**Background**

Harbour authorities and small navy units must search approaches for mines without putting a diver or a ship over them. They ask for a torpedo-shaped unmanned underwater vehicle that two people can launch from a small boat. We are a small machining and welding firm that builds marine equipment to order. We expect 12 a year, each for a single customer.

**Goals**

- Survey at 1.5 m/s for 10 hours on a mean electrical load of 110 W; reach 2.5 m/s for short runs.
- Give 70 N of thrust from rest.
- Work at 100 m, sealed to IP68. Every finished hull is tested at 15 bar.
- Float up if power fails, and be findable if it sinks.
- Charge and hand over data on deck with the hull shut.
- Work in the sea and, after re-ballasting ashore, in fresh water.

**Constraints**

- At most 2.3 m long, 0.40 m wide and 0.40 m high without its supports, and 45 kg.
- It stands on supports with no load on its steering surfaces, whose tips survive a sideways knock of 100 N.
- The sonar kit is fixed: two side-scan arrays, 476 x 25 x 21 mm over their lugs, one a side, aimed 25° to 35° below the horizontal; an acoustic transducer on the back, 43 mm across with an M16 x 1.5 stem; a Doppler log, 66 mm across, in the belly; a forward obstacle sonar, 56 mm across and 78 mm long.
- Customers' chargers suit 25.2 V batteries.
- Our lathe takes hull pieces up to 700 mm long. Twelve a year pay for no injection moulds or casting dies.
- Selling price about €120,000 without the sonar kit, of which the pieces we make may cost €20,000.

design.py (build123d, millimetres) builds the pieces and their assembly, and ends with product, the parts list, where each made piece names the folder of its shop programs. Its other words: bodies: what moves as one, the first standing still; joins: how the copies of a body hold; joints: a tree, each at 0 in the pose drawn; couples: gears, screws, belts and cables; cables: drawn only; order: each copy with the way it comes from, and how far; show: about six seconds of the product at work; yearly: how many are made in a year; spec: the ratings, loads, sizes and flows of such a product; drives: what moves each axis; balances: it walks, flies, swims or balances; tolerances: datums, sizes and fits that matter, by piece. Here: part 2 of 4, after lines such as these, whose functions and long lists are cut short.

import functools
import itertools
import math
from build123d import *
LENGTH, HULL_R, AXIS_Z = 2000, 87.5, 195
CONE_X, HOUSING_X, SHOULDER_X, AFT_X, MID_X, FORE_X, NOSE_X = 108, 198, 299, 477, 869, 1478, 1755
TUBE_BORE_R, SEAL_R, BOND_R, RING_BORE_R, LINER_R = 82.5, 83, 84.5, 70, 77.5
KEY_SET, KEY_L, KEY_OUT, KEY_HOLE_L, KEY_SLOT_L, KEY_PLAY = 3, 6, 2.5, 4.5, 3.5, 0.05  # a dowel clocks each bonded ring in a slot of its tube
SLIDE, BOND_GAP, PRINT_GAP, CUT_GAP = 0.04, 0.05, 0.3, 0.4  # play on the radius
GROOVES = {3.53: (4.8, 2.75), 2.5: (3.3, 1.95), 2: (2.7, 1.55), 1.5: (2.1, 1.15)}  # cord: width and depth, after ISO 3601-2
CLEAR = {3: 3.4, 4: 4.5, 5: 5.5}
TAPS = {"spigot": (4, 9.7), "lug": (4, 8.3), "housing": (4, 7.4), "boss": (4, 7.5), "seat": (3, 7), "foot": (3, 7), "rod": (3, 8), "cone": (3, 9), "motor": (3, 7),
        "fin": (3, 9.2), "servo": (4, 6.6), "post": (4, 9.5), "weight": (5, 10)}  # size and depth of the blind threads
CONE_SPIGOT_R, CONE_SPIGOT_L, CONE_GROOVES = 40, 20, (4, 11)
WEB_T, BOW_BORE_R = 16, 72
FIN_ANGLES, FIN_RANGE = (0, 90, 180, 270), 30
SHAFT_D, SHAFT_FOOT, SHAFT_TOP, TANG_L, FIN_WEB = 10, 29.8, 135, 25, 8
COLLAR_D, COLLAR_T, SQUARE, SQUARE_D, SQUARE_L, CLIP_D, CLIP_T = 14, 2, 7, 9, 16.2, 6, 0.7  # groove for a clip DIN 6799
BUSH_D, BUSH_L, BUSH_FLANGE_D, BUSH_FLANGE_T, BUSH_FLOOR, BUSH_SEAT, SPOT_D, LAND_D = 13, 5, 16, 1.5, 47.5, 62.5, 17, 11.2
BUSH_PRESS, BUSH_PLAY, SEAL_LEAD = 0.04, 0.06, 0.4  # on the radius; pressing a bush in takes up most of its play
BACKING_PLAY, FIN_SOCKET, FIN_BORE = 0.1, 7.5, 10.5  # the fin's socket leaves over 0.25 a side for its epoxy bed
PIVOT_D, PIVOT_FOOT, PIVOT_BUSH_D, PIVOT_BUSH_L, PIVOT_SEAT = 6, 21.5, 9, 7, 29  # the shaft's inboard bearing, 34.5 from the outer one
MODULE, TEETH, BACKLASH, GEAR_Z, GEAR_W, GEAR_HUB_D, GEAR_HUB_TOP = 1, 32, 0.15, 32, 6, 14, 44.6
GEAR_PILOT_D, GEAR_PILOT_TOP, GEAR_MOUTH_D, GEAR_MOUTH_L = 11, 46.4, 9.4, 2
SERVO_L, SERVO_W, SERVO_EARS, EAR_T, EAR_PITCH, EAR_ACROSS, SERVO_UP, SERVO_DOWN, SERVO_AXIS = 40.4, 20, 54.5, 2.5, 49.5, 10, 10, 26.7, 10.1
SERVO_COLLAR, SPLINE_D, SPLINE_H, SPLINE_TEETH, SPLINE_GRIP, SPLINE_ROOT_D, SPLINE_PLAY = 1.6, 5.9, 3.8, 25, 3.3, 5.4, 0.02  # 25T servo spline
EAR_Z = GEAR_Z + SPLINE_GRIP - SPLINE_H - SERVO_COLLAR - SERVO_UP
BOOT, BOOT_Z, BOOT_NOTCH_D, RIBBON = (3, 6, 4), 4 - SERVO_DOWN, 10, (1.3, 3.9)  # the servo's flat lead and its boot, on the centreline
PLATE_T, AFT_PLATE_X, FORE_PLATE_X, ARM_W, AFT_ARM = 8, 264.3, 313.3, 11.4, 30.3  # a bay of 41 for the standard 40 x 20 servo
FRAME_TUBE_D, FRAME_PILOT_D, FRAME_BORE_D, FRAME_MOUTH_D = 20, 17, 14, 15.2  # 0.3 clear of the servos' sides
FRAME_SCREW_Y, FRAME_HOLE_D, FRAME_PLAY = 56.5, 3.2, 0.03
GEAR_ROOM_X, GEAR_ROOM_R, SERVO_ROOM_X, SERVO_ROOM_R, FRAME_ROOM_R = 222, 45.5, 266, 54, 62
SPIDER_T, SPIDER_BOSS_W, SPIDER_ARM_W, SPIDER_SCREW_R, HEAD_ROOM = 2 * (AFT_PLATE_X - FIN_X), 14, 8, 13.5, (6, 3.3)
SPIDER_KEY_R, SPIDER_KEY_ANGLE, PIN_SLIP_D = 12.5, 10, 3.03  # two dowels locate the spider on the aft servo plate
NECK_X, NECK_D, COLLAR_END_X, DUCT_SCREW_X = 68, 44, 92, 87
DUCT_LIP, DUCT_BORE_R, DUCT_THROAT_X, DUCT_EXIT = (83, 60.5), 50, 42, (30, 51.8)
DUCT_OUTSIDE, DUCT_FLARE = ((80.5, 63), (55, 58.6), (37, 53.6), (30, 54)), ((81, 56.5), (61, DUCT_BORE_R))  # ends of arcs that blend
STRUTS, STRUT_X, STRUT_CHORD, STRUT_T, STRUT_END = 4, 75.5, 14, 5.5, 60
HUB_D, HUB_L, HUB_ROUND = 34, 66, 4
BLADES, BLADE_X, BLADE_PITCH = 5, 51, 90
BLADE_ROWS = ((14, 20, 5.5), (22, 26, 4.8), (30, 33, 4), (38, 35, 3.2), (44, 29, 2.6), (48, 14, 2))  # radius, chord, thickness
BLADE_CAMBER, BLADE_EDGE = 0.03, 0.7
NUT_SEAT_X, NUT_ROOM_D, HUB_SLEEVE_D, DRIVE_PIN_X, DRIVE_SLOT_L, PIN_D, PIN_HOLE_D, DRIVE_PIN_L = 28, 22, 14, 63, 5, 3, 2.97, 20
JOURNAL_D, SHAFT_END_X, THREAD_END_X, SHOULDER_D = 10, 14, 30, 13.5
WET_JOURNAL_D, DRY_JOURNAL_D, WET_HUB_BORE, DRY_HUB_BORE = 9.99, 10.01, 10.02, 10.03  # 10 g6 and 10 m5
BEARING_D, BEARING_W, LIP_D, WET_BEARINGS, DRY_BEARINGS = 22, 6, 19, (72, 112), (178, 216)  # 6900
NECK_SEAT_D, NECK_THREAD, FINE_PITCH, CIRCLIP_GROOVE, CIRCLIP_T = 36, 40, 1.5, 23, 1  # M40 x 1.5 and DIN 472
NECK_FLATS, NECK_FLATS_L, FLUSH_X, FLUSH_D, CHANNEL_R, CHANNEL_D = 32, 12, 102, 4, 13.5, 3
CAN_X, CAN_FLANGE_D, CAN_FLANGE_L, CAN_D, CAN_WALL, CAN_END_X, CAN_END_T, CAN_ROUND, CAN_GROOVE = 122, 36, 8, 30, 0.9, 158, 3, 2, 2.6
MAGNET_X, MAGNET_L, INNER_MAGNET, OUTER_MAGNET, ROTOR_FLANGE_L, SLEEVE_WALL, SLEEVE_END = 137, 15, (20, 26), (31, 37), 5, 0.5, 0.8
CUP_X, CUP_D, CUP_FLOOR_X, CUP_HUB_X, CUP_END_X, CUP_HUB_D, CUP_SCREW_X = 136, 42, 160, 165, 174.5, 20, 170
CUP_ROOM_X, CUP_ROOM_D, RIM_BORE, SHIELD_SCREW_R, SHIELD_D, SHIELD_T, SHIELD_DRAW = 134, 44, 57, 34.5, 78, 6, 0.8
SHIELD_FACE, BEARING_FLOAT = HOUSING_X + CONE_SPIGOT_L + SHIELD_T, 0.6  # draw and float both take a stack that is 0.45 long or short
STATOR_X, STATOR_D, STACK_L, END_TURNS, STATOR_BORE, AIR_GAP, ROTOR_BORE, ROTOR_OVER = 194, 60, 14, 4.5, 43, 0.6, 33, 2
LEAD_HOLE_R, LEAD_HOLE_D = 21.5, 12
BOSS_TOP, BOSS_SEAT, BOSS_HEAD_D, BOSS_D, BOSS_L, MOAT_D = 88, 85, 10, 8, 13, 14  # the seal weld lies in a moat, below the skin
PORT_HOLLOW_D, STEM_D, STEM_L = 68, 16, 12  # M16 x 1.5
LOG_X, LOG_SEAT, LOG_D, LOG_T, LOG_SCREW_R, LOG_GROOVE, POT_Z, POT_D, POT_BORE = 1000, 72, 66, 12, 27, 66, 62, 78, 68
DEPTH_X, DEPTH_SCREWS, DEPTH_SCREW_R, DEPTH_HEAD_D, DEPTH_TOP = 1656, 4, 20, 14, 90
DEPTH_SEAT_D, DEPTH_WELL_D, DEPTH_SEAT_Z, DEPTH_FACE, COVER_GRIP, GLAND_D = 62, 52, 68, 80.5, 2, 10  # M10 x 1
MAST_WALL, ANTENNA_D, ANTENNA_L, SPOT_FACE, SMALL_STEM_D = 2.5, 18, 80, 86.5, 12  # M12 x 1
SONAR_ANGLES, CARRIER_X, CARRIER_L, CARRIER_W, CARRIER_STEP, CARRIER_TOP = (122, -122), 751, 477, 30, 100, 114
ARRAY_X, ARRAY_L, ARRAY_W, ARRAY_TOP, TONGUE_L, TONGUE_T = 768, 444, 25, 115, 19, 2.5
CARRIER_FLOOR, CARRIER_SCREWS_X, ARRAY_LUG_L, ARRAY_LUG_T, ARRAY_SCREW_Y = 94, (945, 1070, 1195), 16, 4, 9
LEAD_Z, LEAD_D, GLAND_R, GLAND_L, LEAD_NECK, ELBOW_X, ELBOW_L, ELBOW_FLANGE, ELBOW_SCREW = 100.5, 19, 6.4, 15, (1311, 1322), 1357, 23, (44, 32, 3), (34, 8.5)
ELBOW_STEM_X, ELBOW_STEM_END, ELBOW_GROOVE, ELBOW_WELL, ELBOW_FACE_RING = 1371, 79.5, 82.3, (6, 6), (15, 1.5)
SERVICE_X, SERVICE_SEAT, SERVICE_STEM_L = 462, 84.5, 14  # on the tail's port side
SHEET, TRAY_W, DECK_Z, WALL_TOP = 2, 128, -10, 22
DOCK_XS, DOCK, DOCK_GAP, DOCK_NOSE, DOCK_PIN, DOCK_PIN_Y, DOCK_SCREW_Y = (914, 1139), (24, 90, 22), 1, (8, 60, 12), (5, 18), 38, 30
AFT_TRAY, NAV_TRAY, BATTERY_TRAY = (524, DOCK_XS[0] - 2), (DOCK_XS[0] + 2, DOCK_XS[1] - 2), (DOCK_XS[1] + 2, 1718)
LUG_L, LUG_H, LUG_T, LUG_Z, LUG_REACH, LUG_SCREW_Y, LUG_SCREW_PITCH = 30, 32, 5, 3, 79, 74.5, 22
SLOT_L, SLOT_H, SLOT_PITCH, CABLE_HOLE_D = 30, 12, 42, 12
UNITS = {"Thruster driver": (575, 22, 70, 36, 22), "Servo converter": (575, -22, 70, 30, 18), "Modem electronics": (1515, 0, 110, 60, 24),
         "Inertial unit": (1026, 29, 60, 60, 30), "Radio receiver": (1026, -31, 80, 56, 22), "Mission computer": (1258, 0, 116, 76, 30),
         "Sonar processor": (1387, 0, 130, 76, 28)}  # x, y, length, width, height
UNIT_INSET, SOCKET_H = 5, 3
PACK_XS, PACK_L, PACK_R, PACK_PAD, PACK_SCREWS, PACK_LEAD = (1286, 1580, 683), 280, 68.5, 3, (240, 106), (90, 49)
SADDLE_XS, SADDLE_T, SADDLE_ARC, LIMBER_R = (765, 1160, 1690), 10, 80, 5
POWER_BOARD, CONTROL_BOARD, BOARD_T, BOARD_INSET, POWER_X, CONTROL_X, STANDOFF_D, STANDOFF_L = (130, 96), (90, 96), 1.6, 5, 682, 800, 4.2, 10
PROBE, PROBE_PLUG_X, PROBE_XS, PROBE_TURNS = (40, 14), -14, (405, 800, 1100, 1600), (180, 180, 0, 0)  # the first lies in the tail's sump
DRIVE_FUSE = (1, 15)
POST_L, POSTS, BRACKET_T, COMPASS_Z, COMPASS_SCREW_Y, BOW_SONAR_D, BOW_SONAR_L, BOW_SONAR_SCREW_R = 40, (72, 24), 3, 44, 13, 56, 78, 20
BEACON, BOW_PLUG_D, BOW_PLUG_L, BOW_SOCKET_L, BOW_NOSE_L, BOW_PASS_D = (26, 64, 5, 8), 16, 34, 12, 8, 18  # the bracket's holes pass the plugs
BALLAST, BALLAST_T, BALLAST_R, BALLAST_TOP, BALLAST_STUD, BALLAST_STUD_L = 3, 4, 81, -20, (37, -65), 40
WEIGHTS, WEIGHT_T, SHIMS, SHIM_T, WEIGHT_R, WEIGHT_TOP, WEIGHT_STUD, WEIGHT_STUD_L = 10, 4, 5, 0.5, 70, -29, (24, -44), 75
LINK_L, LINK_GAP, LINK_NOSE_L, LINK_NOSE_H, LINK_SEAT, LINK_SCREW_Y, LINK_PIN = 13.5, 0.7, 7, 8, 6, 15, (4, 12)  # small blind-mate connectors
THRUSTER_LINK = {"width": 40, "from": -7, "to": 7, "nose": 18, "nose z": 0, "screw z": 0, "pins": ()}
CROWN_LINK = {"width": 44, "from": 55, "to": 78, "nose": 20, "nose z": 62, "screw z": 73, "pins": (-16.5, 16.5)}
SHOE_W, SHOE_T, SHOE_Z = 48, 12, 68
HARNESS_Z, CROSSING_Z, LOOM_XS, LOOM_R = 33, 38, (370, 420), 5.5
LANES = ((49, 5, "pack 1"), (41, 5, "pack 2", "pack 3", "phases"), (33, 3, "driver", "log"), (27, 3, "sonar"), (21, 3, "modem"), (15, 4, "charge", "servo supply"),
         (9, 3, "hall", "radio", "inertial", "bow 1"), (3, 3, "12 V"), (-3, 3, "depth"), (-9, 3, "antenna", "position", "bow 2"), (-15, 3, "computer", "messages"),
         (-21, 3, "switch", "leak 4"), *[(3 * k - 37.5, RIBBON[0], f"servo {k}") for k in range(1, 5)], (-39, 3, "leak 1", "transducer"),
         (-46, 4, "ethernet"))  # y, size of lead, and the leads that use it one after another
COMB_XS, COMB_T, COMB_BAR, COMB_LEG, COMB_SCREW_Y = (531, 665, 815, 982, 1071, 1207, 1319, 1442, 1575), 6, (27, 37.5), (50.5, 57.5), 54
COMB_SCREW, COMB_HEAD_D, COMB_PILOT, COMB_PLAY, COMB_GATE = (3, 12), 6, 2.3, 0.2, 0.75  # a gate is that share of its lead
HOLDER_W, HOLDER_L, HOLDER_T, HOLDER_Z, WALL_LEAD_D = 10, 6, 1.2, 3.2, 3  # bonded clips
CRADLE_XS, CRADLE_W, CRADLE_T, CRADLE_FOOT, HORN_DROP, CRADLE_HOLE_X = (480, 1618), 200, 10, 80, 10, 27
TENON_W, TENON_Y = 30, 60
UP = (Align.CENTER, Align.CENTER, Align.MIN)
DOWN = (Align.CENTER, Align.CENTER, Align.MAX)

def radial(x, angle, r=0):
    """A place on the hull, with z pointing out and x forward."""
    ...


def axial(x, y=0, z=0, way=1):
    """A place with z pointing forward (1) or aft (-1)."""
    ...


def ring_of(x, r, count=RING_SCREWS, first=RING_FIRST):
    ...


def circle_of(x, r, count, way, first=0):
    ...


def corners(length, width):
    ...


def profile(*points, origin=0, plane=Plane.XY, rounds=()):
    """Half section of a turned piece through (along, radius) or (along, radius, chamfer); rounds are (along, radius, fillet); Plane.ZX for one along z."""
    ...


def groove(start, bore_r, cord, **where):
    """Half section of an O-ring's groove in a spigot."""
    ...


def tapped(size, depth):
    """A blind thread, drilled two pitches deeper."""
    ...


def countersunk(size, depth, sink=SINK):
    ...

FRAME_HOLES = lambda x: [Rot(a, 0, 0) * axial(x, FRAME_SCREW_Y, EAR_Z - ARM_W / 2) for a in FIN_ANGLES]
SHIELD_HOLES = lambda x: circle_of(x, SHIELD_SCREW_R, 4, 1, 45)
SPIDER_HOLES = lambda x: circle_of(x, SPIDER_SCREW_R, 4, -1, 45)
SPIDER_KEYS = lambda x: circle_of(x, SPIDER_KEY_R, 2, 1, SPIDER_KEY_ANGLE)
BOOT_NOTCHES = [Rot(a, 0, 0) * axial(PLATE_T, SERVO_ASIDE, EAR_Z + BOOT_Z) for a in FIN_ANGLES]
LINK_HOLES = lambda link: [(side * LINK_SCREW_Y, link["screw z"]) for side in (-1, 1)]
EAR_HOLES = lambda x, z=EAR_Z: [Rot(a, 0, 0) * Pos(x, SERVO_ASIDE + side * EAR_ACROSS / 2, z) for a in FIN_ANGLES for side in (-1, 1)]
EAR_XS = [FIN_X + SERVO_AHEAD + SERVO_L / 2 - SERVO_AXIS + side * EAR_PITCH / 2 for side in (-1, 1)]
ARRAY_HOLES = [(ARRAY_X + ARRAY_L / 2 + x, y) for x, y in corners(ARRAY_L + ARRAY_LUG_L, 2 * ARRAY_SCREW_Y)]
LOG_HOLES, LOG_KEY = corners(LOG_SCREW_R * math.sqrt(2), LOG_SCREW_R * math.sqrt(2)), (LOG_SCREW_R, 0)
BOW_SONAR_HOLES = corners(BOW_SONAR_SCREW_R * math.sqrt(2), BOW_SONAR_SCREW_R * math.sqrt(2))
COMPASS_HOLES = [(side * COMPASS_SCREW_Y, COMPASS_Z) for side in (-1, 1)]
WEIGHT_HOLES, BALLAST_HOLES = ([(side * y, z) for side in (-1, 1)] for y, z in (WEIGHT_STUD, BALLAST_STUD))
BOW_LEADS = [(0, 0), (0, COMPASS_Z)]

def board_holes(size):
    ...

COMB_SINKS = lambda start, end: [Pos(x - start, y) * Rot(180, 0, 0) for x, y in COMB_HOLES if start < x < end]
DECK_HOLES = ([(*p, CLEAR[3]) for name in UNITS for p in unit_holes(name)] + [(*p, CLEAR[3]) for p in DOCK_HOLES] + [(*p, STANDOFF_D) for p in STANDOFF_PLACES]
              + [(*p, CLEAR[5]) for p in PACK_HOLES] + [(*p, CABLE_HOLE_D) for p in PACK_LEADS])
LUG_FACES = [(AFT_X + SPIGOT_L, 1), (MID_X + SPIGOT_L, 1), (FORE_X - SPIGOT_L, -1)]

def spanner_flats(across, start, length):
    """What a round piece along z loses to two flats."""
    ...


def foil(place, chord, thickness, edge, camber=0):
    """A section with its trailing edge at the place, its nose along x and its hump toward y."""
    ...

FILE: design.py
def make_fin_shaft():  # 10 f7 with a pivot of 6 f7; a cone behind the square leads it through the O-rings
    r, collar, clip, square, tang = SHAFT_D / 2 - 0.01, BUSH_SEAT + BUSH_FLANGE_T, GEAR_Z - CLIP_T - 0.05, SHAFT_FOOT + SQUARE_L, SHAFT_TOP - TANG_L
    with BuildPart() as shaft:
        revolve(profile((PIVOT_FOOT, 0), (PIVOT_FOOT, PIVOT_D / 2 - 0.01, 0.5), (SHAFT_FOOT, PIVOT_D / 2 - 0.01),
                        (SHAFT_FOOT, SQUARE_D / 2, 1), (clip, SQUARE_D / 2), (clip, CLIP_D / 2), (GEAR_Z, CLIP_D / 2), (GEAR_Z, SQUARE_D / 2), (square, SQUARE_D / 2),
                        (square + 1.5, r), (collar, r), (collar, COLLAR_D / 2), (collar + COLLAR_T, COLLAR_D / 2), (collar + COLLAR_T, r), (tang - 0.5, r), (tang, SQUARE_D / 2),
                        (SHAFT_TOP, SQUARE_D / 2, 1), (SHAFT_TOP, 0), origin=SHAFT_FOOT, plane=Plane.ZX))
        for start, length in ((0, SQUARE_L), (tang - SHAFT_FOOT, TANG_L)):  # a square for the gear and one for the fin
            with BuildSketch(Plane.XY.offset(start)):
                Circle(SHAFT_D)
                Rectangle(SQUARE - SLIDE, SQUARE - SLIDE, mode=Mode.SUBTRACT)
            extrude(amount=length, mode=Mode.SUBTRACT)
        with Locations((0, 0, SHAFT_TOP - SHAFT_FOOT)):
            tapped(*TAPS["fin"])
    return shaft.part


def plain_bush(bore_r, d, length):
    with BuildPart() as bush:
        revolve(profile((0, bore_r), (0, d / 2 + BUSH_PRESS, 0.3), (length, d / 2 + BUSH_PRESS), (length, bore_r), plane=Plane.ZX))
    return bush.part


def make_inner_bush():  # backs the O-rings; its wider play leaves the fin's load to the outer bush and the pivot
    return plain_bush(SHAFT_D / 2 + BACKING_PLAY, BUSH_D, BUSH_L)


def make_pivot_bush():  # a knock of 100 N on the fin's tip puts 310 N on it and 410 N on the outer bush, about 8 MPa on each
    return plain_bush(PIVOT_D / 2 + BUSH_PLAY, PIVOT_BUSH_D, PIVOT_BUSH_L)


def make_outer_bush():  # held down by the shaft's collar
    inside, outside = SHAFT_D / 2 + BUSH_PLAY, BUSH_D / 2 + BUSH_PRESS
    with BuildPart() as bush:
        revolve(profile((-BUSH_L, inside), (-BUSH_L, outside, 0.3), (0, outside), (0, BUSH_FLANGE_D / 2), (BUSH_FLANGE_T, BUSH_FLANGE_D / 2), (BUSH_FLANGE_T, inside, 0.3), plane=Plane.ZX))
    return bush.part


@functools.cache
def gear_outline():
    """Involute teeth of 20 degrees, the first on +x."""
    pitch_r = MODULE * TEETH / 2
    base_r, root_r, tip_r = pitch_r * math.cos(math.radians(20)), pitch_r - 1.25 * MODULE, pitch_r + MODULE
    involute = lambda r: math.tan(a := math.acos(min(base_r / r, 1))) - a
    half = lambda r: (math.pi * MODULE - BACKLASH) / 4 / pitch_r + involute(pitch_r) - involute(r)
    with BuildSketch() as outline:
        with BuildLine():
            for k in range(TEETH):
                at = lambda r, side, k=k: Vector(r, 0).rotate(Axis.Z, k * 360 / TEETH + side * math.degrees(half(r)))
                Line(at(root_r, -1), at(base_r, -1))
                ThreePointArc(at(base_r, -1), at(pitch_r, -1), at(tip_r, -1))
                Line(at(tip_r, -1), at(tip_r, 1))
                ThreePointArc(at(tip_r, 1), at(pitch_r, 1), at(base_r, 1))
                Polyline(at(base_r, 1), at(root_r, 1), at(root_r, -1, k + 1))
        make_face()
    return outline.sketch


def fin_gear_section(rim_d, bore_d, plane=Plane.XY):
    """Its pilot seats in the housing, in line with the shaft, and a funnel leads the shaft's square in."""
    teeth, funnel = GEAR_Z + GEAR_W, GEAR_PILOT_TOP - GEAR_MOUTH_L
    return profile((GEAR_Z, bore_d / 2), (GEAR_Z, rim_d / 2), (teeth, rim_d / 2), (teeth, GEAR_HUB_D / 2), (GEAR_HUB_TOP, GEAR_HUB_D / 2), (GEAR_HUB_TOP, GEAR_PILOT_D / 2),
                   (GEAR_PILOT_TOP, GEAR_PILOT_D / 2, 0.3), (GEAR_PILOT_TOP, GEAR_MOUTH_D / 2), (funnel, GEAR_MOUTH_D / 2), (funnel - (GEAR_MOUTH_D - bore_d) / 2, bore_d / 2),
                   origin=GEAR_Z, plane=plane)


def make_fin_gear():
    with BuildPart() as gear:
        extrude(gear_outline(), GEAR_W)
        Hole(GEAR_HUB_D / 2)
        revolve(fin_gear_section(GEAR_HUB_D + 2, SQUARE - 1, Plane.ZX))
        Box(SQUARE, SQUARE, GEAR_PILOT_TOP, mode=Mode.SUBTRACT)
    return gear.part


def spline_corners(play=0):
    """The V teeth of the servo's 25T spline."""
    return [tuple(Vector((SPLINE_ROOT_D if k % 2 else SPLINE_D) / 2 + play, 0).rotate(Axis.Z, k * 180 / SPLINE_TEETH))[:2] for k in range(2 * SPLINE_TEETH)]


def make_servo_gear():
    with BuildPart() as gear:
        extrude(gear_outline(), GEAR_W)
        with BuildSketch():
            Polygon(*spline_corners(SPLINE_PLAY), align=None)
        extrude(amount=SPLINE_GRIP, mode=Mode.SUBTRACT)
        Hole(CLEAR[3] / 2)
    return gear.part


def pinwheel(reach):
    """Outline of a servo plate, across the hull: an arm under each servo's ear."""
    with BuildSketch(Plane.YZ) as outline:
        Rectangle(2 * EAR_Z, 2 * EAR_Z)
        with PolarLocations(0, 4):
            with Locations((0, EAR_Z)):
                Rectangle(reach, ARM_W, align=(Align.MIN, Align.MAX))
        fillet([v for v in outline.vertices() if abs(math.hypot(v.X, v.Y) - math.hypot(EAR_Z, EAR_Z - ARM_W)) < 0.01], 3.2)
        Circle(FRAME_ROOM_R - FRAME_PLAY, mode=Mode.INTERSECT)
        Circle(FRAME_PILOT_D / 2, mode=Mode.SUBTRACT)
    return outline.sketch


def make_aft_servo_plate():
    with BuildPart() as plate:
        extrude(pinwheel(AFT_ARM), PLATE_T)
        with Locations(*BOOT_NOTCHES):
            Hole(BOOT_NOTCH_D / 2)
        with Locations(*EAR_HOLES(EAR_XS[0] - AFT_PLATE_X)):
            tapped(*TAPS["servo"])
        with Locations(*SPIDER_HOLES(0)):
            Hole(1.5)
        with Locations(*SPIDER_KEYS(PLATE_T)):
            Hole(PIN_SLIP_D / 2)
    return plate.part


def make_shaft_spider():
    """Carries the inner ends of the four fin shafts."""
    with BuildPart() as spider:
        with BuildSketch(Plane.YZ) as outline:
            with PolarLocations(0, 2, angular_range=180):
                Rectangle(2 * PIVOT_SEAT, SPIDER_BOSS_W)
                Rectangle(2 * GEAR_ROOM_R, SPIDER_ARM_W, rotation=45)
            fillet(outline.vertices().sort_by_distance((0, 0, 0))[:8], 3.2)
            Circle(GEAR_ROOM_R - FRAME_PLAY, mode=Mode.INTERSECT)
            Circle(FRAME_BORE_D / 2, mode=Mode.SUBTRACT)
        extrude(amount=SPIDER_T)
        with Locations(*[radial(SPIDER_T / 2, a, PIVOT_SEAT) for a in FIN_ANGLES]):
            CounterBoreHole(PIVOT_D / 2 + 0.5, PIVOT_BUSH_D / 2, PIVOT_BUSH_L, PIVOT_BUSH_L + 2)
        with Locations(*SPIDER_HOLES(0)):
            CounterBoreHole(CLEAR[3] / 2, HEAD_ROOM[0] / 2, HEAD_ROOM[1])
        with Locations(*SPIDER_KEYS(SPIDER_T)):
            Hole(PIN_HOLE_D / 2, KEY_HOLE_L)
        with Locations(*[axial(0, *p, way=-1) for p in LINK_HOLES(THRUSTER_LINK)]):
            tapped(*TAPS["motor"])
    return spider.part


def make_fore_servo_plate():
    with BuildPart() as plate:
        extrude(pinwheel(FRAME_ROOM_R + 1), PLATE_T)
        with Locations(*EAR_HOLES(EAR_XS[1] - FORE_PLATE_X)):
            tapped(*TAPS["servo"])
        with Locations(*FRAME_HOLES(PLATE_T)):
            Hole(FRAME_HOLE_D / 2, PLATE_T + 1)
    return plate.part


def make_frame_tube():  # the passage for the thruster's cables; both plates are bonded on it with their servo seats clamped to one parallel
    length, pilot, edge = FORE_PLATE_X + PLATE_T - AFT_PLATE_X, FRAME_PILOT_D / 2 - 0.025, (FRAME_MOUTH_D - FRAME_BORE_D) / 2
    with BuildPart() as tube:
        revolve(profile((0, FRAME_BORE_D / 2, edge), (0, pilot, 0.4), (PLATE_T, pilot), (PLATE_T, FRAME_TUBE_D / 2), (length - PLATE_T, FRAME_TUBE_D / 2), (length - PLATE_T, pilot),
                        (length, pilot, 0.4), (length, FRAME_BORE_D / 2, edge)), Axis.X)
    return tube.part


# ---- Thruster
def make_neck():
    """Its lip takes the thrust ahead, and a circlip the thrust astern.

    Once turned, it is screwed home on the can in its own cone and marked at the keel."""
    lip = WET_BEARINGS[1] + BEARING_W
    with BuildPart() as neck:
        revolve(profile((NECK_X, BEARING_D / 2, 0.5), (NECK_X, NECK_SEAT_D / 2, 0.5), (COLLAR_END_X, NECK_SEAT_D / 2), (COLLAR_END_X, NECK_D / 2), (CONE_X, NECK_D / 2),
                        (CONE_X, NECK_THREAD / 2 - 1.2), (CONE_X + 3, NECK_THREAD / 2 - 1.2), (CONE_X + 3, NECK_THREAD / 2), (CAN_X - 4, NECK_THREAD / 2),
                        (CAN_X - 2, NECK_SEAT_D / 2), (CAN_X, NECK_SEAT_D / 2), (CAN_X, LIP_D / 2), (lip, LIP_D / 2), (lip, BEARING_D / 2), origin=NECK_X), Axis.X)
        with Locations(axial(WET_BEARINGS[0] - NECK_X)):
            Cylinder(CIRCLIP_GROOVE / 2, CIRCLIP_T + 0.2, align=DOWN, mode=Mode.SUBTRACT)
        add(axial(0) * Rot(0, 0, 90) * spanner_flats(NECK_FLATS, 0, NECK_FLATS_L), mode=Mode.SUBTRACT)  # under the duct's collar
        with Locations(radial(FLUSH_X - NECK_X, 180, NECK_D / 2)):  # drains the can and the bearings, and takes a hose to rinse them
            Hole(FLUSH_D / 2, NECK_D / 2)
        with Locations(axial(CAN_X - NECK_X, 0, -CHANNEL_R)):
            Hole(CHANNEL_D / 2, CAN_X - FLUSH_X)
        with Locations(*ring_of(DUCT_SCREW_X - NECK_X, NECK_SEAT_D / 2, STRUTS, 0)):
            Hole(1.5, 9)
    return neck.part


def make_duct():
    """A Kort nozzle on four struts."""
    shift = lambda points: [(x - NECK_X, r) for x, r in points]
    with BuildPart() as duct:
        with BuildSketch():
            with BuildLine():
                for points, way in ((DUCT_OUTSIDE, (0, 1)), (DUCT_FLARE, (0, -1))):
                    for ends in itertools.pairwise(shift((DUCT_LIP, *points))):
                        way = TangentArc(*ends, tangent=way) % 1
                Polyline(*shift((DUCT_FLARE[-1], (DUCT_THROAT_X, DUCT_BORE_R), DUCT_EXIT, DUCT_OUTSIDE[-1])))
            make_face()
        revolve(axis=Axis.X)
        for k in range(STRUTS):
            with BuildSketch(Plane(radial(STRUT_X - NECK_X, 45 + k * 360 / STRUTS, NECK_SEAT_D / 2 + 1))):
                Ellipse(STRUT_CHORD / 2, STRUT_T / 2)
            extrude(amount=STRUT_END - NECK_SEAT_D / 2 - 1)
        revolve(profile((NECK_X, NECK_SEAT_D / 2 + 0.1), (NECK_X, NECK_D / 2, 0.5), (COLLAR_END_X, NECK_D / 2), (COLLAR_END_X, NECK_SEAT_D / 2 + 0.1, 0.5), origin=NECK_X), Axis.X)
        with Locations(*ring_of(DUCT_SCREW_X - NECK_X, NECK_D / 2, STRUTS, 0)):
            countersunk(3, 6)
    return duct.part


def blade_section(r, chord, thickness):
    """Right-handed, with its hump forward."""
    slope = math.degrees(math.atan(BLADE_PITCH / (2 * math.pi * r)))
    return foil(Pos(BLADE_X, 0, r) * Rot(0, 0, slope - 90) * Pos(-chord / 2, 0), chord, thickness, BLADE_EDGE, BLADE_CAMBER)


def make_propeller():
    with BuildPart() as blade:
        loft([blade_section(*row) for row in BLADE_ROWS])
    with BuildPart() as propeller:
        with Locations(axial(0)):
            Cylinder(HUB_D / 2, HUB_L, align=UP)
        fillet(propeller.edges().filter_by(GeomType.CIRCLE).sort_by(Axis.X)[0], HUB_ROUND)
        with Locations(*ring_of(0, 0, BLADES, 0)):
            add(blade.part)
        with Locations(axial(0, way=-1)):  # the washer stands clear of the resin
            CounterBoreHole(HUB_SLEEVE_D / 2 + 0.1, NUT_ROOM_D / 2, NUT_SEAT_X + PRINT_GAP, HUB_L + 1)
        with Locations((HUB_L, 0, 0)):  # the slot for the drive pin
            Box(2 * DRIVE_SLOT_L, PIN_D + 0.2, DRIVE_PIN_L + 1, mode=Mode.SUBTRACT)
    return propeller.part


def make_hub_sleeve():  # takes the pin's torque, and the nut's 8 N m on to the shaft's shoulder
    with BuildPart() as sleeve:
        revolve(profile((NUT_SEAT_X, WET_HUB_BORE / 2), (NUT_SEAT_X, HUB_SLEEVE_D / 2), (HUB_L, HUB_SLEEVE_D / 2), (HUB_L, WET_HUB_BORE / 2), origin=NUT_SEAT_X), Axis.X)
        with Locations((HUB_L - NUT_SEAT_X, 0, 0)):
            Box(2 * DRIVE_SLOT_L, PIN_D + 0.1, DRIVE_PIN_L, mode=Mode.SUBTRACT)
    return sleeve.part


def make_propeller_shaft():  # one piece from its M8 end to the hub of the wet rotor
    r, shoulder, flange, end = WET_JOURNAL_D / 2, WET_BEARINGS[1] + BEARING_W, MAGNET_X - ROTOR_FLANGE_L, MAGNET_X + MAGNET_L
    hub, rim = INNER_MAGNET[0] / 2 - 0.025, INNER_MAGNET[1] / 2
    with BuildPart() as shaft:
        revolve(profile((SHAFT_END_X, 0), (SHAFT_END_X, 4, 0.9), (THREAD_END_X, 4), (THREAD_END_X, 3.1), (THREAD_END_X + 2.65, 3.1), (THREAD_END_X + 2.65, r, 0.5),
                        (shoulder, r), (shoulder, SHOULDER_D / 2), (flange, SHOULDER_D / 2), (flange, rim), (MAGNET_X, rim), (MAGNET_X, hub), (end, hub, 0.5), (end, 0),
                        origin=SHAFT_END_X), Axis.X)
        with Locations((DRIVE_PIN_X - SHAFT_END_X, 0, 0)):
            Hole(PIN_HOLE_D / 2)
    return shaft.part


def sleeve_section(length):
    return profile((0, JOURNAL_D / 2 + 0.05), (0, SHOULDER_D / 2), (length, SHOULDER_D / 2), (length, JOURNAL_D / 2 + 0.05))


def make_bearing_spacer():
    with BuildPart() as spacer:
        revolve(sleeve_section(WET_BEARINGS[1] - WET_BEARINGS[0] - BEARING_W), Axis.X)
    return spacer.part


def make_thrust_collar():
    with BuildPart() as collar:
        revolve(sleeve_section(WET_BEARINGS[0] - HUB_L), Axis.X)
    return collar.part


def make_rotor_sleeve():  # potted over the inner magnet and the shaft's flange, so that the sea meets only 316
    start, floor, r = MAGNET_X - ROTOR_FLANGE_L, MAGNET_X + MAGNET_L, INNER_MAGNET[1] / 2 + BOND_GAP
    with BuildPart() as sleeve:
        revolve(profile((start, r), (start, r + SLEEVE_WALL), (floor + SLEEVE_END, r + SLEEVE_WALL, 0.3), (floor + SLEEVE_END, 0), (floor, 0), (floor, r), origin=start), Axis.X)
    return sleeve.part


def make_can():
    """Parts the sea from the motor. At 15 bar its wall bears 24 MPa round and about 60 at the end, of 275; the turning field loses about 10 W in it."""
    r, floor = CAN_D / 2 - CAN_WALL, CAN_END_X - CAN_END_T
    with BuildPart() as can:
        revolve(profile((CAN_X, r, 0.5), (CAN_X, CAN_FLANGE_D / 2 - SLIDE), (CAN_X + CAN_FLANGE_L, CAN_FLANGE_D / 2 - SLIDE, 0.6), (CAN_X + CAN_FLANGE_L, CAN_D / 2),
                        (CAN_END_X, CAN_D / 2, 0.5), (CAN_END_X, 0), (floor, 0), (floor, r), origin=CAN_X, rounds=[(floor, r, CAN_ROUND)]), Axis.X)
        revolve(groove(CAN_GROOVE, CAN_FLANGE_D / 2, 2), Axis.X, mode=Mode.SUBTRACT)
    return can.part


def make_drive_cup():
    seat, r = MAGNET_X + MAGNET_L, OUTER_MAGNET[1] / 2 + 0.025
    with BuildPart() as cup:
        revolve(profile((CUP_X, r, 0.5), (CUP_X, CUP_D / 2), (CUP_HUB_X, CUP_D / 2, 0.5), (CUP_HUB_X, CUP_HUB_D / 2), (CUP_END_X, CUP_HUB_D / 2, 0.5), (CUP_END_X, DRY_HUB_BORE / 2),
                        (CUP_FLOOR_X, DRY_HUB_BORE / 2), (CUP_FLOOR_X, CAN_D / 2 + 1), (seat, CAN_D / 2 + 1), (seat, r), origin=CUP_X), Axis.X)
        with Locations(radial(CUP_SCREW_X - CUP_X, 0, CUP_HUB_D / 2)):
            Hole(2, CUP_HUB_D / 2 - 2)
    return cup.part


def make_motor_shaft():
    start, r, seat = CUP_FLOOR_X + 1, DRY_JOURNAL_D / 2, ROTOR_BORE / 2 - 0.015
    aft, fore, a, b = DRY_BEARINGS[0] + BEARING_W, DRY_BEARINGS[1], STATOR_X - ROTOR_OVER, STATOR_X + STACK_L + ROTOR_OVER
    with BuildPart() as shaft:
        revolve(profile((start, 0), (start, r, 0.5), (aft, r), (aft, SHOULDER_D / 2), (a - 3, SHOULDER_D / 2), (a - 3, seat + 2), (a, seat + 2), (a, seat), (b, seat, 0.5),
                        (b, SHOULDER_D / 2), (fore, SHOULDER_D / 2), (fore, r), (fore + BEARING_W, r, 0.5), (fore + BEARING_W, 0), origin=start), Axis.X)
        with Locations((0, 0, JOURNAL_D / 2 - 0.5)):  # the flat for the cup's set screw
            Box(CUP_END_X - start, JOURNAL_D, 2, align=(Align.MIN, Align.CENTER, Align.MIN), mode=Mode.SUBTRACT)
    return shaft.part


def make_bearing_plate():  # its rim backs the stator's stack
    r, rim = STATOR_D / 2, STATOR_X - DRY_BEARINGS[0]
    with BuildPart() as plate:
        revolve(profile((-2, LIP_D / 2), (-2, BEARING_D / 2 + 3), (0, BEARING_D / 2 + 3), (0, r, 0.5), (rim, r), (rim, RIM_BORE / 2), (BEARING_W, RIM_BORE / 2),
                        (BEARING_W, BEARING_D / 2, 0.4), (0, BEARING_D / 2), (0, LIP_D / 2)), Axis.X)
    return plate.part


def make_motor_shield():  # its screws clamp the stator's stack and the bearing plate against the cone's shoulder; its flange stays clear of the cone
    face, rim = HOUSING_X + CONE_SPIGOT_L - DRY_BEARINGS[1], STATOR_X + STACK_L - DRY_BEARINGS[1]
    with BuildPart() as shield:
        revolve(profile((0, BEARING_D / 2, 0.4), (0, RIM_BORE / 2), (rim, RIM_BORE / 2), (rim, STATOR_D / 2, 0.3), (face + SHIELD_DRAW, STATOR_D / 2), (face + SHIELD_DRAW, SHIELD_D / 2),
                        (face + SHIELD_T, SHIELD_D / 2, 0.5), (face + SHIELD_T, LIP_D / 2), (BEARING_W + BEARING_FLOAT, LIP_D / 2), (BEARING_W + BEARING_FLOAT, BEARING_D / 2)), Axis.X)
        with Locations(*SHIELD_HOLES(face + SHIELD_T)):
            Hole(CLEAR[3] / 2, SHIELD_T + 1)
        with Locations(*circle_of(0, LEAD_HOLE_R, 2, 1)):
            Hole(LEAD_HOLE_D / 2)
        with Locations(*[axial(0, *p) for p in LINK_HOLES(THRUSTER_LINK)]):
            Hole(1.5)
    return shield.part

# ---- Trays, boards and bow fittings
def wall_slots(start, end):
    """Middles of the slots that lighten a tray's walls, clear of its lugs."""
    count = int((end - start - 2 * SHEET) // SLOT_PITCH)
    xs = [(start + end) / 2 + (k - (count - 1) / 2) * SLOT_PITCH for k in range(count)]
    return [x for x in xs if all(abs(x - face - way * LUG_L / 2) > (LUG_L + SLOT_L) / 2 + 6 for face, way in LUG_FACES)]


def tray(start, end):
    """A bent channel; its origin is the middle of the deck's underside, at the aft end."""
    height = WALL_TOP - DECK_Z + SHEET
    with BuildPart() as channel:
        with BuildSketch(Plane.YZ):
            RectangleRounded(TRAY_W, 2 * height, 2 * SHEET, align=(Align.CENTER, Align.MIN))
            with Locations((0, SHEET)):
                RectangleRounded(TRAY_W - 2 * SHEET, 2 * height, SHEET, align=(Align.CENTER, Align.MIN), mode=Mode.SUBTRACT)
            Rectangle(TRAY_W, 2 * height, mode=Mode.INTERSECT)
        extrude(amount=end - start)
        with BuildSketch(Plane.XZ):
            with Locations(*[(x - start, height - SLOT_H) for x in wall_slots(start, end)]):
                SlotOverall(SLOT_L, SLOT_H)
        extrude(amount=TRAY_W, both=True, mode=Mode.SUBTRACT)
        with BuildSketch():
            for x, y, d in DECK_HOLES:
                if start < x < end:
                    with Locations((x - start, y)):
                        Circle(d / 2)
        extrude(amount=SHEET, mode=Mode.SUBTRACT)
        with Locations(*COMB_SINKS(start, end)):  # the heads lie flush, clear of the packs
            CounterSinkHole(CLEAR[3] / 2, COMB_HEAD_D / 2, SHEET, 90)
    return channel.part


def make_aft_tray():
    return tray(*AFT_TRAY)


def make_navigation_tray():
    return tray(*NAV_TRAY)


def make_battery_tray():
    return tray(*BATTERY_TRAY)


def make_tray_lug():  # a length of extruded angle
    with BuildPart() as lug:
        with BuildSketch():
            Rectangle(LUG_L, LUG_T, align=Align.MIN)
            Rectangle(LUG_T, LUG_REACH - TRAY_W / 2, align=Align.MIN)
        extrude(amount=LUG_H / 2, both=True)
        with Locations(*[axial(0, LUG_SCREW_Y - TRAY_W / 2, side * LUG_SCREW_PITCH / 2) for side in (-1, 1)]):
            Hole(CLEAR[4] / 2)
    return lug.part


def make_cable_comb():  # bridges a tray; each lead is pressed through a narrow gate into a seat of its own
    (under, top), (inner, outer) = COMB_BAR, COMB_LEG
    with BuildPart() as comb:
        with BuildSketch() as outline:
            with Locations((0, DECK_Z)):
                Rectangle(2 * outer, top - DECK_Z, align=(Align.CENTER, Align.MIN))
                Rectangle(2 * inner, under - DECK_Z, align=(Align.CENTER, Align.MIN), mode=Mode.SUBTRACT)
            fillet(outline.vertices().filter_by_position(Axis.Y, under, top), 4)
            for y, d, *_ in LANES:
                with Locations((y, HARNESS_Z)):
                    Rectangle(COMB_GATE * d, top, align=(Align.CENTER, Align.MIN), mode=Mode.SUBTRACT)
                    if d == RIBBON[0]:
                        Rectangle(d + COMB_PLAY, RIBBON[1] + COMB_PLAY, mode=Mode.SUBTRACT)
                    else:
                        Circle((d + COMB_PLAY) / 2, mode=Mode.SUBTRACT)
        extrude(amount=COMB_T)
        with Locations(*[Pos(side * COMB_SCREW_Y, DECK_Z, COMB_T / 2) * Rot(90, 0, 0) for side in (-1, 1)]):
            Hole(COMB_PILOT / 2, COMB_SCREW[1])
    return comb.part


def make_socket_shoe():  # bonded into the mid tube's crown, on a gauge from the tube's mouth
    with BuildPart() as shoe:
        with BuildSketch():
            Circle(TUBE_BORE_R - BOND_GAP)
            with Locations((0, SHOE_Z)):
                Rectangle(SHOE_W, HULL_R, align=(Align.CENTER, Align.MIN), mode=Mode.INTERSECT)
        extrude(amount=SHOE_T)
        with Locations(*LINK_HOLES(CROWN_LINK)):
            Hole(1.5)
    return shoe.part


def make_pack_saddle():  # carries a tray's free end on the tube
    with BuildPart() as saddle:
        with BuildSketch():
            Circle(TUBE_BORE_R)
            Circle(PACK_R, mode=Mode.SUBTRACT)
            with Locations((0, -TUBE_BORE_R)):  # lets a leak run on to the probe
                Circle(LIMBER_R, mode=Mode.SUBTRACT)
            Triangle(b=2 * HULL_R, c=2 * HULL_R, A=SADDLE_ARC, align=(Align.CENTER, Align.MAX), mode=Mode.INTERSECT)
        extrude(amount=SADDLE_T)
    return saddle.part


def board_outline(size):
    with BuildSketch() as outline:
        Rectangle(*size)
        with Locations(*board_holes(size)):
            Circle(1.6, mode=Mode.SUBTRACT)
    return outline.sketch


def make_power_board():
    with BuildPart() as board:
        extrude(board_outline(POWER_BOARD), BOARD_T)
        with Locations(DRIVE_FUSE):  # for the peg of the fuse's holder
            Hole(1.2)
    return board.part


def make_control_board():  # PC/104 outline
    with BuildPart() as board:
        extrude(board_outline(CONTROL_BOARD), BOARD_T)
    return board.part


def make_leak_probe():
    with BuildPart() as board:
        Box(*PROBE, BOARD_T, align=UP)
    return board.part


def make_bow_bracket():
    with BuildPart() as bracket:
        with BuildSketch() as outline:
            Rectangle(POSTS[0] + 14, 2 * BOW_SONAR_SCREW_R + 4)
            Rectangle(2 * COMPASS_SCREW_Y + 14, COMPASS_Z + 13, align=(Align.CENTER, Align.MIN))
            fillet(outline.vertices(), 5)
            for places, d in ((corners(*POSTS), CLEAR[4]), (BOW_SONAR_HOLES + COMPASS_HOLES, CLEAR[3]), (BOW_LEADS, BOW_PASS_D)):
                with Locations(*places):
                    Circle(d / 2, mode=Mode.SUBTRACT)
        extrude(amount=BRACKET_T)
    return bracket.part


def ballast(r, top, thickness, holes):
    """A segment that lies low in the hull, with a limber hole at the keel."""
    with BuildPart() as weight:
        with BuildSketch() as outline:
            Circle(r)
            with Locations((0, top)):
                Rectangle(3 * r, 3 * r, align=(Align.CENTER, Align.MIN), mode=Mode.SUBTRACT)
            fillet(outline.vertices().group_by(Axis.Y)[-1], 4)
            with Locations(*holes):
                Circle(3, mode=Mode.SUBTRACT)
            with Locations((0, -r)):
                Circle(r - RING_BORE_R + LIMBER_R, mode=Mode.SUBTRACT)
        extrude(amount=thickness)
    return weight.part


def make_ballast_plate():
    return ballast(BALLAST_R, BALLAST_TOP, BALLAST_T, BALLAST_HOLES)


def make_trim_weight():
    return ballast(WEIGHT_R, WEIGHT_TOP, WEIGHT_T, WEIGHT_HOLES)


def make_trim_shim():
    return ballast(WEIGHT_R, WEIGHT_TOP, SHIM_T, WEIGHT_HOLES)


# ---- Cradles
def make_cradle_upright():
    with BuildPart() as upright:
        with BuildSketch() as outline:
            with Locations((0, CRADLE_T)):
                Rectangle(CRADLE_W, AXIS_Z - HORN_DROP - CRADLE_T, align=(Align.CENTER, Align.MIN))
            with Locations((0, AXIS_Z + CUT_GAP)):  # a little wide, so that the hull can't wedge the horns apart
                Circle(HULL_R + CUT_GAP, mode=Mode.SUBTRACT)
            fillet(outline.vertices().group_by(Axis.Y)[-1], 5)
            with Locations((-TENON_Y, 0), (TENON_Y, 0)):
                Rectangle(TENON_W, CRADLE_T, align=(Align.CENTER, Align.MIN))
        extrude(amount=CRADLE_T)
    return upright.part


def make_cradle_foot():
    with BuildPart() as foot:
        with BuildSketch():
            Rectangle(CRADLE_FOOT, CRADLE_W)
            with Locations((0, -TENON_Y), (0, TENON_Y)):
                Rectangle(CRADLE_T + CUT_GAP, TENON_W + CUT_GAP, mode=Mode.SUBTRACT)
            with Locations((-CRADLE_HOLE_X, 0), (CRADLE_HOLE_X, 0)):
                Circle(4, mode=Mode.SUBTRACT)
        extrude(amount=CRADLE_T)
    return foot.part


# ---- Standard parts
KEY = {3: 2, 4: 2.5, 5: 3}


def hex_socket(top, across, depth):
    with BuildPart(mode=Mode.PRIVATE) as socket:
        with BuildSketch(Plane.XY.offset(top)):
            RegularPolygon(across / 2, 6, major_radius=False)
        extrude(amount=-depth)
    return socket.part


@functools.cache
def make_screw(kind, d, length):
    """ISO 4762 (cap), ISO 7380 (button), ISO 10642 (sunk) and ISO 4026 (set)."""
    cap_r, button_r, sunk_r = {3: 2.75, 4: 3.5, 5: 4.25}[d], 0.95 * d, 1.12 * d
    head, key, depth = {"cap": ([(0, d / 2), (0, cap_r), (d, cap_r, 0.08 * d), (d, 0)], KEY[d] + 0.5 + 0.5 * (d == 5), 0.55 * d),
                        "button": ([(0, d / 2), (0, button_r), (0.08 * d, button_r), (0.35 * d, 0.72 * d), (0.55 * d, 0.4 * d), (0.55 * d, 0)], KEY[d], 0.35 * d),
                        "sunk": ([(d / 2 - sunk_r, d / 2), (0, sunk_r), (0, 0)], KEY[d], 0.4 * d),
                        "set": ([(0, d / 2), (0, 0)], d / 2, d / 2)}[kind]
    with BuildPart() as screw:
        revolve(profile((-length, 0), (-length, d / 2, 0.12 * d), *head, plane=Plane.ZX))
        add(hex_socket(head[-1][0], key, depth), mode=Mode.SUBTRACT)
    return screw.part


@functools.cache
def make_tapping_screw(d, length):
    """Countersunk, with a coarse thread that cuts its own."""
    with BuildPart() as screw:
        revolve(profile((-length, 0), (-length, 0.1), (1.2 * d - length, d / 2), (-d / 2, d / 2), (0, d), (0, 0), plane=Plane.ZX))
        with PolarLocations(0, 2, angular_range=180):
            Box(d, 0.2 * d, 0.4 * d, align=DOWN, mode=Mode.SUBTRACT)
    return screw.part


@functools.cache
def make_ring(bore, outside, length):
    """Washers, bearing rings, ring magnets, clinch standoffs and tubing."""
    with BuildPart() as ring:
        Cylinder(outside / 2, length, align=UP)
        Hole(bore / 2)
    return ring.part


@functools.cache
def make_o_ring(bore, cord):
    with BuildPart() as ring:
        Torus((bore + cord) / 2, cord / 2)
    return ring.part


def make_pin(length):
    with BuildPart() as pin:
        Cylinder(PIN_D / 2, length, align=UP)
        chamfer(pin.edges().filter_by(GeomType.CIRCLE), 0.3)
    return pin.part


def make_locknut(d):
    """ISO 7040."""
    flats, hexagon, height = {5: (8, 4.7, 6.2), 8: (13, 6.8, 9.2)}[d]
    with BuildPart() as nut:
        with BuildSketch():
            RegularPolygon(flats / 2, 6, major_radius=False)
        extrude(amount=hexagon)
        Cylinder(0.45 * flats, height, align=UP)
        Hole(d / 2)
    return nut.part


def make_stud(d, length):
    with BuildPart() as stud:
        Cylinder(d / 2, length, align=DOWN)
        chamfer(stud.edges().group_by(Axis.Z)[0], 0.12 * d)
    return stud.part


def make_e_clip():
    with BuildPart() as clip:
        with BuildSketch():
            Circle(CLIP_D)
            Circle(CLIP_D / 2, mode=Mode.SUBTRACT)
            Rectangle(CLIP_D, 5.26, align=(Align.MIN, Align.CENTER), mode=Mode.SUBTRACT)
        extrude(amount=CLIP_T)
    return clip.part


def make_circlip():
    outer = CIRCLIP_GROOVE / 2
    with BuildPart() as clip:
        with BuildSketch():
            Circle(outer)
            with Locations((0, -0.5)):
                Circle(outer - 2, mode=Mode.SUBTRACT)
            with Locations((-4.55, -8.1), (4.55, -8.1)):
                Circle(2)
                Circle(1, mode=Mode.SUBTRACT)
            Rectangle(5.1, 2 * outer, align=(Align.CENTER, Align.MAX), mode=Mode.SUBTRACT)
        extrude(amount=CIRCLIP_T)
    return clip.part


def make_bow_post():
    with BuildPart() as post:
        with BuildSketch():
            RegularPolygon(3.5, 6, major_radius=False)
        extrude(amount=POST_L)
        Cylinder(2, 8, align=DOWN)
        with Locations((0, 0, POST_L)):
            Hole(2, 8)
    return post.part


def make_grommet():
    r = CABLE_HOLE_D / 2
    with BuildPart() as grommet:
        revolve(profile((1.8, r - 2, 0.4), (1.8, r + 2, 0.7), (0, r + 2), (0, r), (-SHEET, r), (-SHEET, r + 2), (-SHEET - 1.8, r + 2, 0.7), (-SHEET - 1.8, r - 2, 0.4), plane=Plane.ZX))
    return grommet.part


def make_lead_clip():
    with BuildPart() as clip:
        with BuildSketch(Plane.YZ):
            RectangleRounded(WALL_LEAD_D + 2 * HOLDER_T, HOLDER_Z + WALL_LEAD_D / 2 + HOLDER_T, 1, align=(Align.CENTER, Align.MIN))
            with Locations((0, HOLDER_Z)):
                Circle((WALL_LEAD_D + COMB_PLAY) / 2, mode=Mode.SUBTRACT)
                Rectangle(COMB_GATE * WALL_LEAD_D, WALL_LEAD_D, align=(Align.CENTER, Align.MIN), mode=Mode.SUBTRACT)
        extrude(amount=HOLDER_L / 2, both=True)
        Box(HOLDER_W, HOLDER_W, HOLDER_T, align=UP)
    return clip.part


def make_cable_tie():
    r = LOOM_R + RIBBON[0] / 2
    with BuildPart() as tie:
        Cylinder(r + 1.1, 3.6)
        with Locations((r + 2.2, 0)):
            Box(4.4, 5.6, 6.2)
        Hole(r)
    return tie.part


def make_cable_bush():
    r = LEAD_HOLE_D / 2
    with BuildPart() as bush:
        revolve(profile((1, r - 1.2, 0.4), (1, r + 1), (0, r + 1), (0, r), (-8, r), (-8, r + 0.4), (-9.4, r - 0.4), (-9.4, r - 1.2), plane=Plane.ZX))
        with PolarLocations(0, 2, angular_range=180):
            with Locations((0, 0, -1)):
                Box(1.2, 3 * r, 10, align=DOWN, mode=Mode.SUBTRACT)
    return bush.part


# ---- Bought units
def make_servo_case():
    middle = SERVO_L / 2 - SERVO_AXIS
    with BuildPart() as case:
        with Locations((middle, 0, SERVO_UP)):
            Box(SERVO_L, SERVO_W, SERVO_UP + SERVO_DOWN, align=DOWN)
        fillet(case.edges().filter_by(Axis.Z), 1)
        with Locations((-SERVO_AXIS - BOOT[0] / 2, 0, BOOT_Z)):
            Box(*BOOT)
        with BuildSketch():
            with Locations((middle, 0)):
                RectangleRounded(SERVO_EARS, SERVO_W, 1.6)
                with Locations(*corners(EAR_PITCH, EAR_ACROSS)):
                    Circle(2.2, mode=Mode.SUBTRACT)
        extrude(amount=EAR_T)
        with Locations((0, 0, SERVO_UP)):
            Cylinder(6.5, SERVO_COLLAR, align=UP)
            with Locations((8, 0)):
                Cylinder(5, SERVO_COLLAR, align=UP)
        with Locations((0, 0, SERVO_UP + SERVO_COLLAR)):
            Hole(SPLINE_D / 2 + 0.05, 2)
    return case.part


def make_servo_output():
    top = SERVO_UP + SERVO_COLLAR + SPLINE_H
    with BuildPart() as output:
        with BuildSketch(Plane.XY.offset(top)):
            Polygon(*spline_corners(), align=None)
        extrude(amount=-SPLINE_H - 2)
        with Locations((0, 0, top)):
            Hole(1.5, SPLINE_H + 1)
    return output.part


def make_motor_stator():
    """Stack, end windings and the board of the Hall sensors."""
    with BuildPart() as stator:
        revolve(profile((0, STATOR_BORE / 2), (0, STATOR_BORE / 2 + 1.3), (-END_TURNS, STATOR_BORE / 2 + 1.3, 1.3), (-END_TURNS, STATOR_D / 2 - 1.8, 1.3), (0, STATOR_D / 2 - 1.8), (0, STATOR_D / 2),
                        (STACK_L, STATOR_D / 2), (STACK_L, STATOR_D / 2 - 1.8), (STACK_L + END_TURNS, STATOR_D / 2 - 1.8, 1.3), (STACK_L + END_TURNS, STATOR_BORE / 2 + 1.3, 1.3),
                        (STACK_L, STATOR_BORE / 2 + 1.3), (STACK_L, STATOR_BORE / 2), plane=Plane.ZX))
        with PolarLocations(STATOR_BORE / 2, 18):
            Box(2.4, 1.2, STACK_L, align=UP, mode=Mode.SUBTRACT)
        with Locations((STATOR_BORE / 2 + 3, 0, STACK_L + END_TURNS)):
            Box(5, 16, 1.2, align=UP)
    return stator.part


def make_motor_rotor():
    r = STATOR_BORE / 2 - AIR_GAP
    with BuildPart() as rotor:
        Cylinder(r, STACK_L + 2 * ROTOR_OVER, align=UP)
        Hole(ROTOR_BORE / 2)
        with PolarLocations(r, 20):
            Box(4.8, 0.5, STACK_L + 2 * ROTOR_OVER, align=UP, mode=Mode.SUBTRACT)
    return rotor.part


def make_fitting(head_d, head_l, stem_d, stem_l, edge=1, flats=0, flats_l=None):
    """A round unit that screws into the hull on its own face seal: transducer, antenna, switch, sensor, socket or valve."""
    with BuildPart() as fitting:
        Cylinder(head_d / 2, head_l, align=UP)
        fillet(fitting.edges().group_by(Axis.Z)[-1], edge)
        Cylinder(stem_d / 2, stem_l, align=DOWN)
        if flats:
            add(spanner_flats(flats, 3, flats_l or head_l), mode=Mode.SUBTRACT)
    return fitting.part


def make_arming_switch():  # flush with the hull: a coin turns its middle, and a pin spanner its body
    top = HULL_R - SERVICE_SEAT
    with BuildPart() as switch:
        add(make_fitting(ANTENNA_D, top, SMALL_STEM_D, SERVICE_STEM_L, 0.5))
        with Locations((0, 0, top - 1)):
            add(make_ring(9.4, 10, 1), mode=Mode.SUBTRACT)
        with Locations((0, 0, top)):
            Box(8, 2, 1.5, align=DOWN, mode=Mode.SUBTRACT)
            with Locations((0, -6.8), (0, 6.8)):
                Hole(1, 2)
    return switch.part


def make_depth_sensor():
    with BuildPart() as sensor:
        add(make_fitting(DEPTH_HEAD_D, DEPTH_TOP - DEPTH_FACE, GLAND_D, 14, 2))
        add(hex_socket(DEPTH_TOP - DEPTH_FACE, 4, 4), mode=Mode.SUBTRACT)  # its port takes the key
    return sensor.part


def make_bow_socket():
    with BuildPart() as socket:
        add(make_fitting(BOW_PLUG_D, BOW_SOCKET_L, GLAND_D, WEB_T + 2, flats=14))
        Cylinder(SMALL_STEM_D / 2, BOW_SOCKET_L + BOW_NOSE_L, align=UP)
    return socket.part


def make_bow_plug():  # its locking sleeve screws on to the socket
    r = BOW_PLUG_D / 2
    with BuildPart() as plug:
        revolve(profile((0, SMALL_STEM_D / 2), (0, r, 0.5), (BOW_PLUG_L - 12, r), (BOW_PLUG_L, r / 2), (BOW_PLUG_L, 0), (BOW_NOSE_L, 0), (BOW_NOSE_L, SMALL_STEM_D / 2), plane=Plane.ZX))
    return plug.part


def make_doppler_log():
    with BuildPart() as log:
        add(make_fitting(LOG_D, LOG_T, STEM_D - 2 * SLIDE, STEM_L, 3))
        revolve(groove(LOG_GROOVE, STEM_D / 2, 2, origin=LOG_SEAT, plane=Plane.ZX), mode=Mode.SUBTRACT)
        with Locations(*[(*p, LOG_T) for p in LOG_HOLES]):
            CounterBoreHole(CLEAR[3] / 2, 3, LOG_T / 2, LOG_T + 1)
        with Locations(LOG_KEY):
            Cylinder((PIN_D + KEY_PLAY) / 2, KEY_OUT + 0.5, align=UP, mode=Mode.SUBTRACT)
        with PolarLocations(16, 4):
            with Locations(Pos(0, 0, LOG_T - 2.5) * Rot(0, 22.5, 0)):
                Cylinder(10, 6)
    return log.part


def make_sonar_array():
    with BuildPart() as array:
        with Locations((ARRAY_L / 2, 0, 0)):
            Box(ARRAY_L, ARRAY_W, ARRAY_TOP - CARRIER_FLOOR, align=UP)
            Box(ARRAY_L + 2 * ARRAY_LUG_L, ARRAY_W, ARRAY_LUG_T, align=UP)
        with Locations(axial(ARRAY_L, 0, LEAD_Z - CARRIER_FLOOR)):
            Cylinder(5, ARRAY_LUG_L, align=UP)
        with Locations(*[(x - ARRAY_X, y) for x, y in ARRAY_HOLES]):
            Hole(CLEAR[3] / 2, ARRAY_LUG_T + 1)
    return array.part


def make_sonar_gland():
    with BuildPart() as gland:
        Cylinder(GLAND_R, GLAND_L, align=UP)
        chamfer(gland.edges().filter_by(GeomType.CIRCLE), 1)
    return gland.part


def make_sonar_lead():
    """Moulded boot, cable and wet-mate plug."""
    start, (a, b) = CARRIER_X + CARRIER_L + GLAND_L, LEAD_NECK
    with BuildPart() as lead:
        revolve(profile((start, 0), (start, GLAND_R), (start + 12, LEAD_D / 2), (a, LEAD_D / 2, 1.5), (a, 4), (b, 4), (b, LEAD_D / 2, 1.5), (ELBOW_X, LEAD_D / 2), (ELBOW_X, 4), (ELBOW_X + 6, 4),
                        (ELBOW_X + 6, 0), origin=start, plane=Plane.ZX))
    return lead.part


def make_sonar_elbow():
    stem, (bore, cord) = ELBOW_STEM_X - ELBOW_X, ELBOW_FACE_RING
    face_groove = make_ring(bore, bore + 2 * GROOVES[cord][0], GROOVES[cord][1])
    with BuildPart() as elbow:
        with BuildSketch():
            RectangleRounded(*ELBOW_FLANGE[:2], 3, align=(Align.MIN, Align.CENTER))
            with Locations(*[(ELBOW_SCREW[0], side * ELBOW_SCREW[1]) for side in (-1, 1)]):
                Circle(CLEAR[4] / 2, mode=Mode.SUBTRACT)
        extrude(amount=ELBOW_FLANGE[2])
        Box(ELBOW_L, 14, LEAD_Z - BOSS_TOP, align=(Align.MIN, Align.CENTER, Align.MIN))
        with Locations(axial(0, 0, LEAD_Z - BOSS_TOP)):
            Cylinder(LEAD_D / 2, ELBOW_L, align=UP)
            Cylinder(4, 6, align=UP, mode=Mode.SUBTRACT)
        with Locations((stem, 0, 0)):
            Cylinder(SMALL_STEM_D / 2 - SLIDE, BOSS_TOP - ELBOW_STEM_END, align=DOWN)
            add(face_groove, mode=Mode.SUBTRACT)
        with Locations((stem, 0, ELBOW_STEM_END - BOSS_TOP)):  # the lead begins its bend inside the stem
            Cylinder(ELBOW_WELL[0] / 2, ELBOW_WELL[1], align=UP, mode=Mode.SUBTRACT)
        revolve(Pos(stem, 0, 0) * groove(ELBOW_GROOVE, SMALL_STEM_D / 2, 2, origin=BOSS_TOP, plane=Plane.ZX), Axis((stem, 0, 0), (0, 0, 1)), mode=Mode.SUBTRACT)
    return elbow.part


def make_unit(name):
    """A cased electronic unit with cooling ribs, a socket strip along each side of its lid and four threads below."""
    _, _, length, width, height = UNITS[name]
    with BuildPart() as unit:
        with BuildSketch():
            RectangleRounded(length, width, 3)
        extrude(amount=height)
        with Locations((0, 0, height)):
            with GridLocations(6, 1, int(length // 6) - 1, 1):
                Box(3, width - 22, 2, align=DOWN, mode=Mode.SUBTRACT)
            with Locations((0, width / 2 - UNIT_INSET), (0, UNIT_INSET - width / 2)):
                Box(length - 12, 7, SOCKET_H, align=UP)
        with Locations(*corners(length - 2 * UNIT_INSET, width - 2 * UNIT_INSET)):
            Hole(1.5, 8)
    return unit.part


def dock_half(way):
    """Body of the aft (-1) or fore (1) half of a dock, with its origin on the deck where the two meet."""
    with BuildPart() as half:
        with Locations((way * (DOCK_GAP + DOCK[0]) / 2, 0, 0)):
            Box(*DOCK, align=UP)
            with Locations((0, -DOCK_SCREW_Y), (0, DOCK_SCREW_Y)):
                Hole(1.5, 8)
        chamfer(half.edges().filter_by(Axis.X).group_by(Axis.Z)[-1], 2)
    return half.part


def dock_nose(play):
    """The shroud round the contacts and the two guide pins, which meet first."""
    with BuildPart(mode=Mode.PRIVATE) as nose:
        with BuildSketch(Plane.YZ.offset(-DOCK_GAP / 2)):
            with Locations((0, DOCK[2] / 2)):
                RectangleRounded(DOCK_NOSE[1] + 2 * play, DOCK_NOSE[2] + 2 * play, 3)
        extrude(amount=DOCK_NOSE[0] + 4 * play)
        with Locations(*[axial(-DOCK_GAP / 2, side * DOCK_PIN_Y, DOCK[2] / 2) for side in (-1, 1)]):
            Cylinder(DOCK_PIN[0] / 2 + play, DOCK_PIN[1] + 4 * play, align=UP)
        chamfer(nose.edges().group_by(Axis.X)[-1], 2)
    return nose.part


def make_dock_plug():
    with BuildPart() as plug:
        add([dock_half(-1), dock_nose(0)])
    return plug.part


def make_dock_socket():
    with BuildPart() as socket:
        add(dock_half(1))
        add(dock_nose(PRINT_GAP), mode=Mode.SUBTRACT)
        with Locations(*[axial(DOCK_GAP / 2, side * DOCK_PIN_Y, DOCK[2] / 2, -1) for side in (-1, 1)]):
            CounterSinkHole(DOCK_PIN[0] / 2, DOCK_PIN[0], DOCK_PIN[0], 90)
    return socket.part


def link_body(link):
    """Either half of a small blind-mate connector; it lies across the hull, with its back on z = 0."""
    with BuildPart() as body:
        with Locations((0, (link["from"] + link["to"]) / 2)):
            Box(link["width"], link["to"] - link["from"], LINK_L, align=UP)
        chamfer(body.edges().filter_by(Axis.Z), 2)
        with Locations(*[(*p, LINK_L) for p in LINK_HOLES(link)]):
            CounterBoreHole(CLEAR[3] / 2, HEAD_ROOM[0] / 2, LINK_L - LINK_SEAT)
    return body.part


def make_link_plug(link):
    with BuildPart() as plug:
        add(link_body(link))
        with BuildSketch(Plane.XY.offset(LINK_L)):
            with Locations((0, link["nose z"])):
                RectangleRounded(link["nose"], LINK_NOSE_H, 2)
        extrude(amount=LINK_NOSE_L)
        chamfer(plug.edges().group_by(Axis.Z)[-1], 1)
        for y in link["pins"]:
            with Locations((y, link["nose z"], LINK_L)):
                Cylinder(LINK_PIN[0] / 2, LINK_PIN[1], align=UP)
            chamfer(plug.edges(Select.LAST).group_by(Axis.Z)[-1], 1.5)
    return plug.part
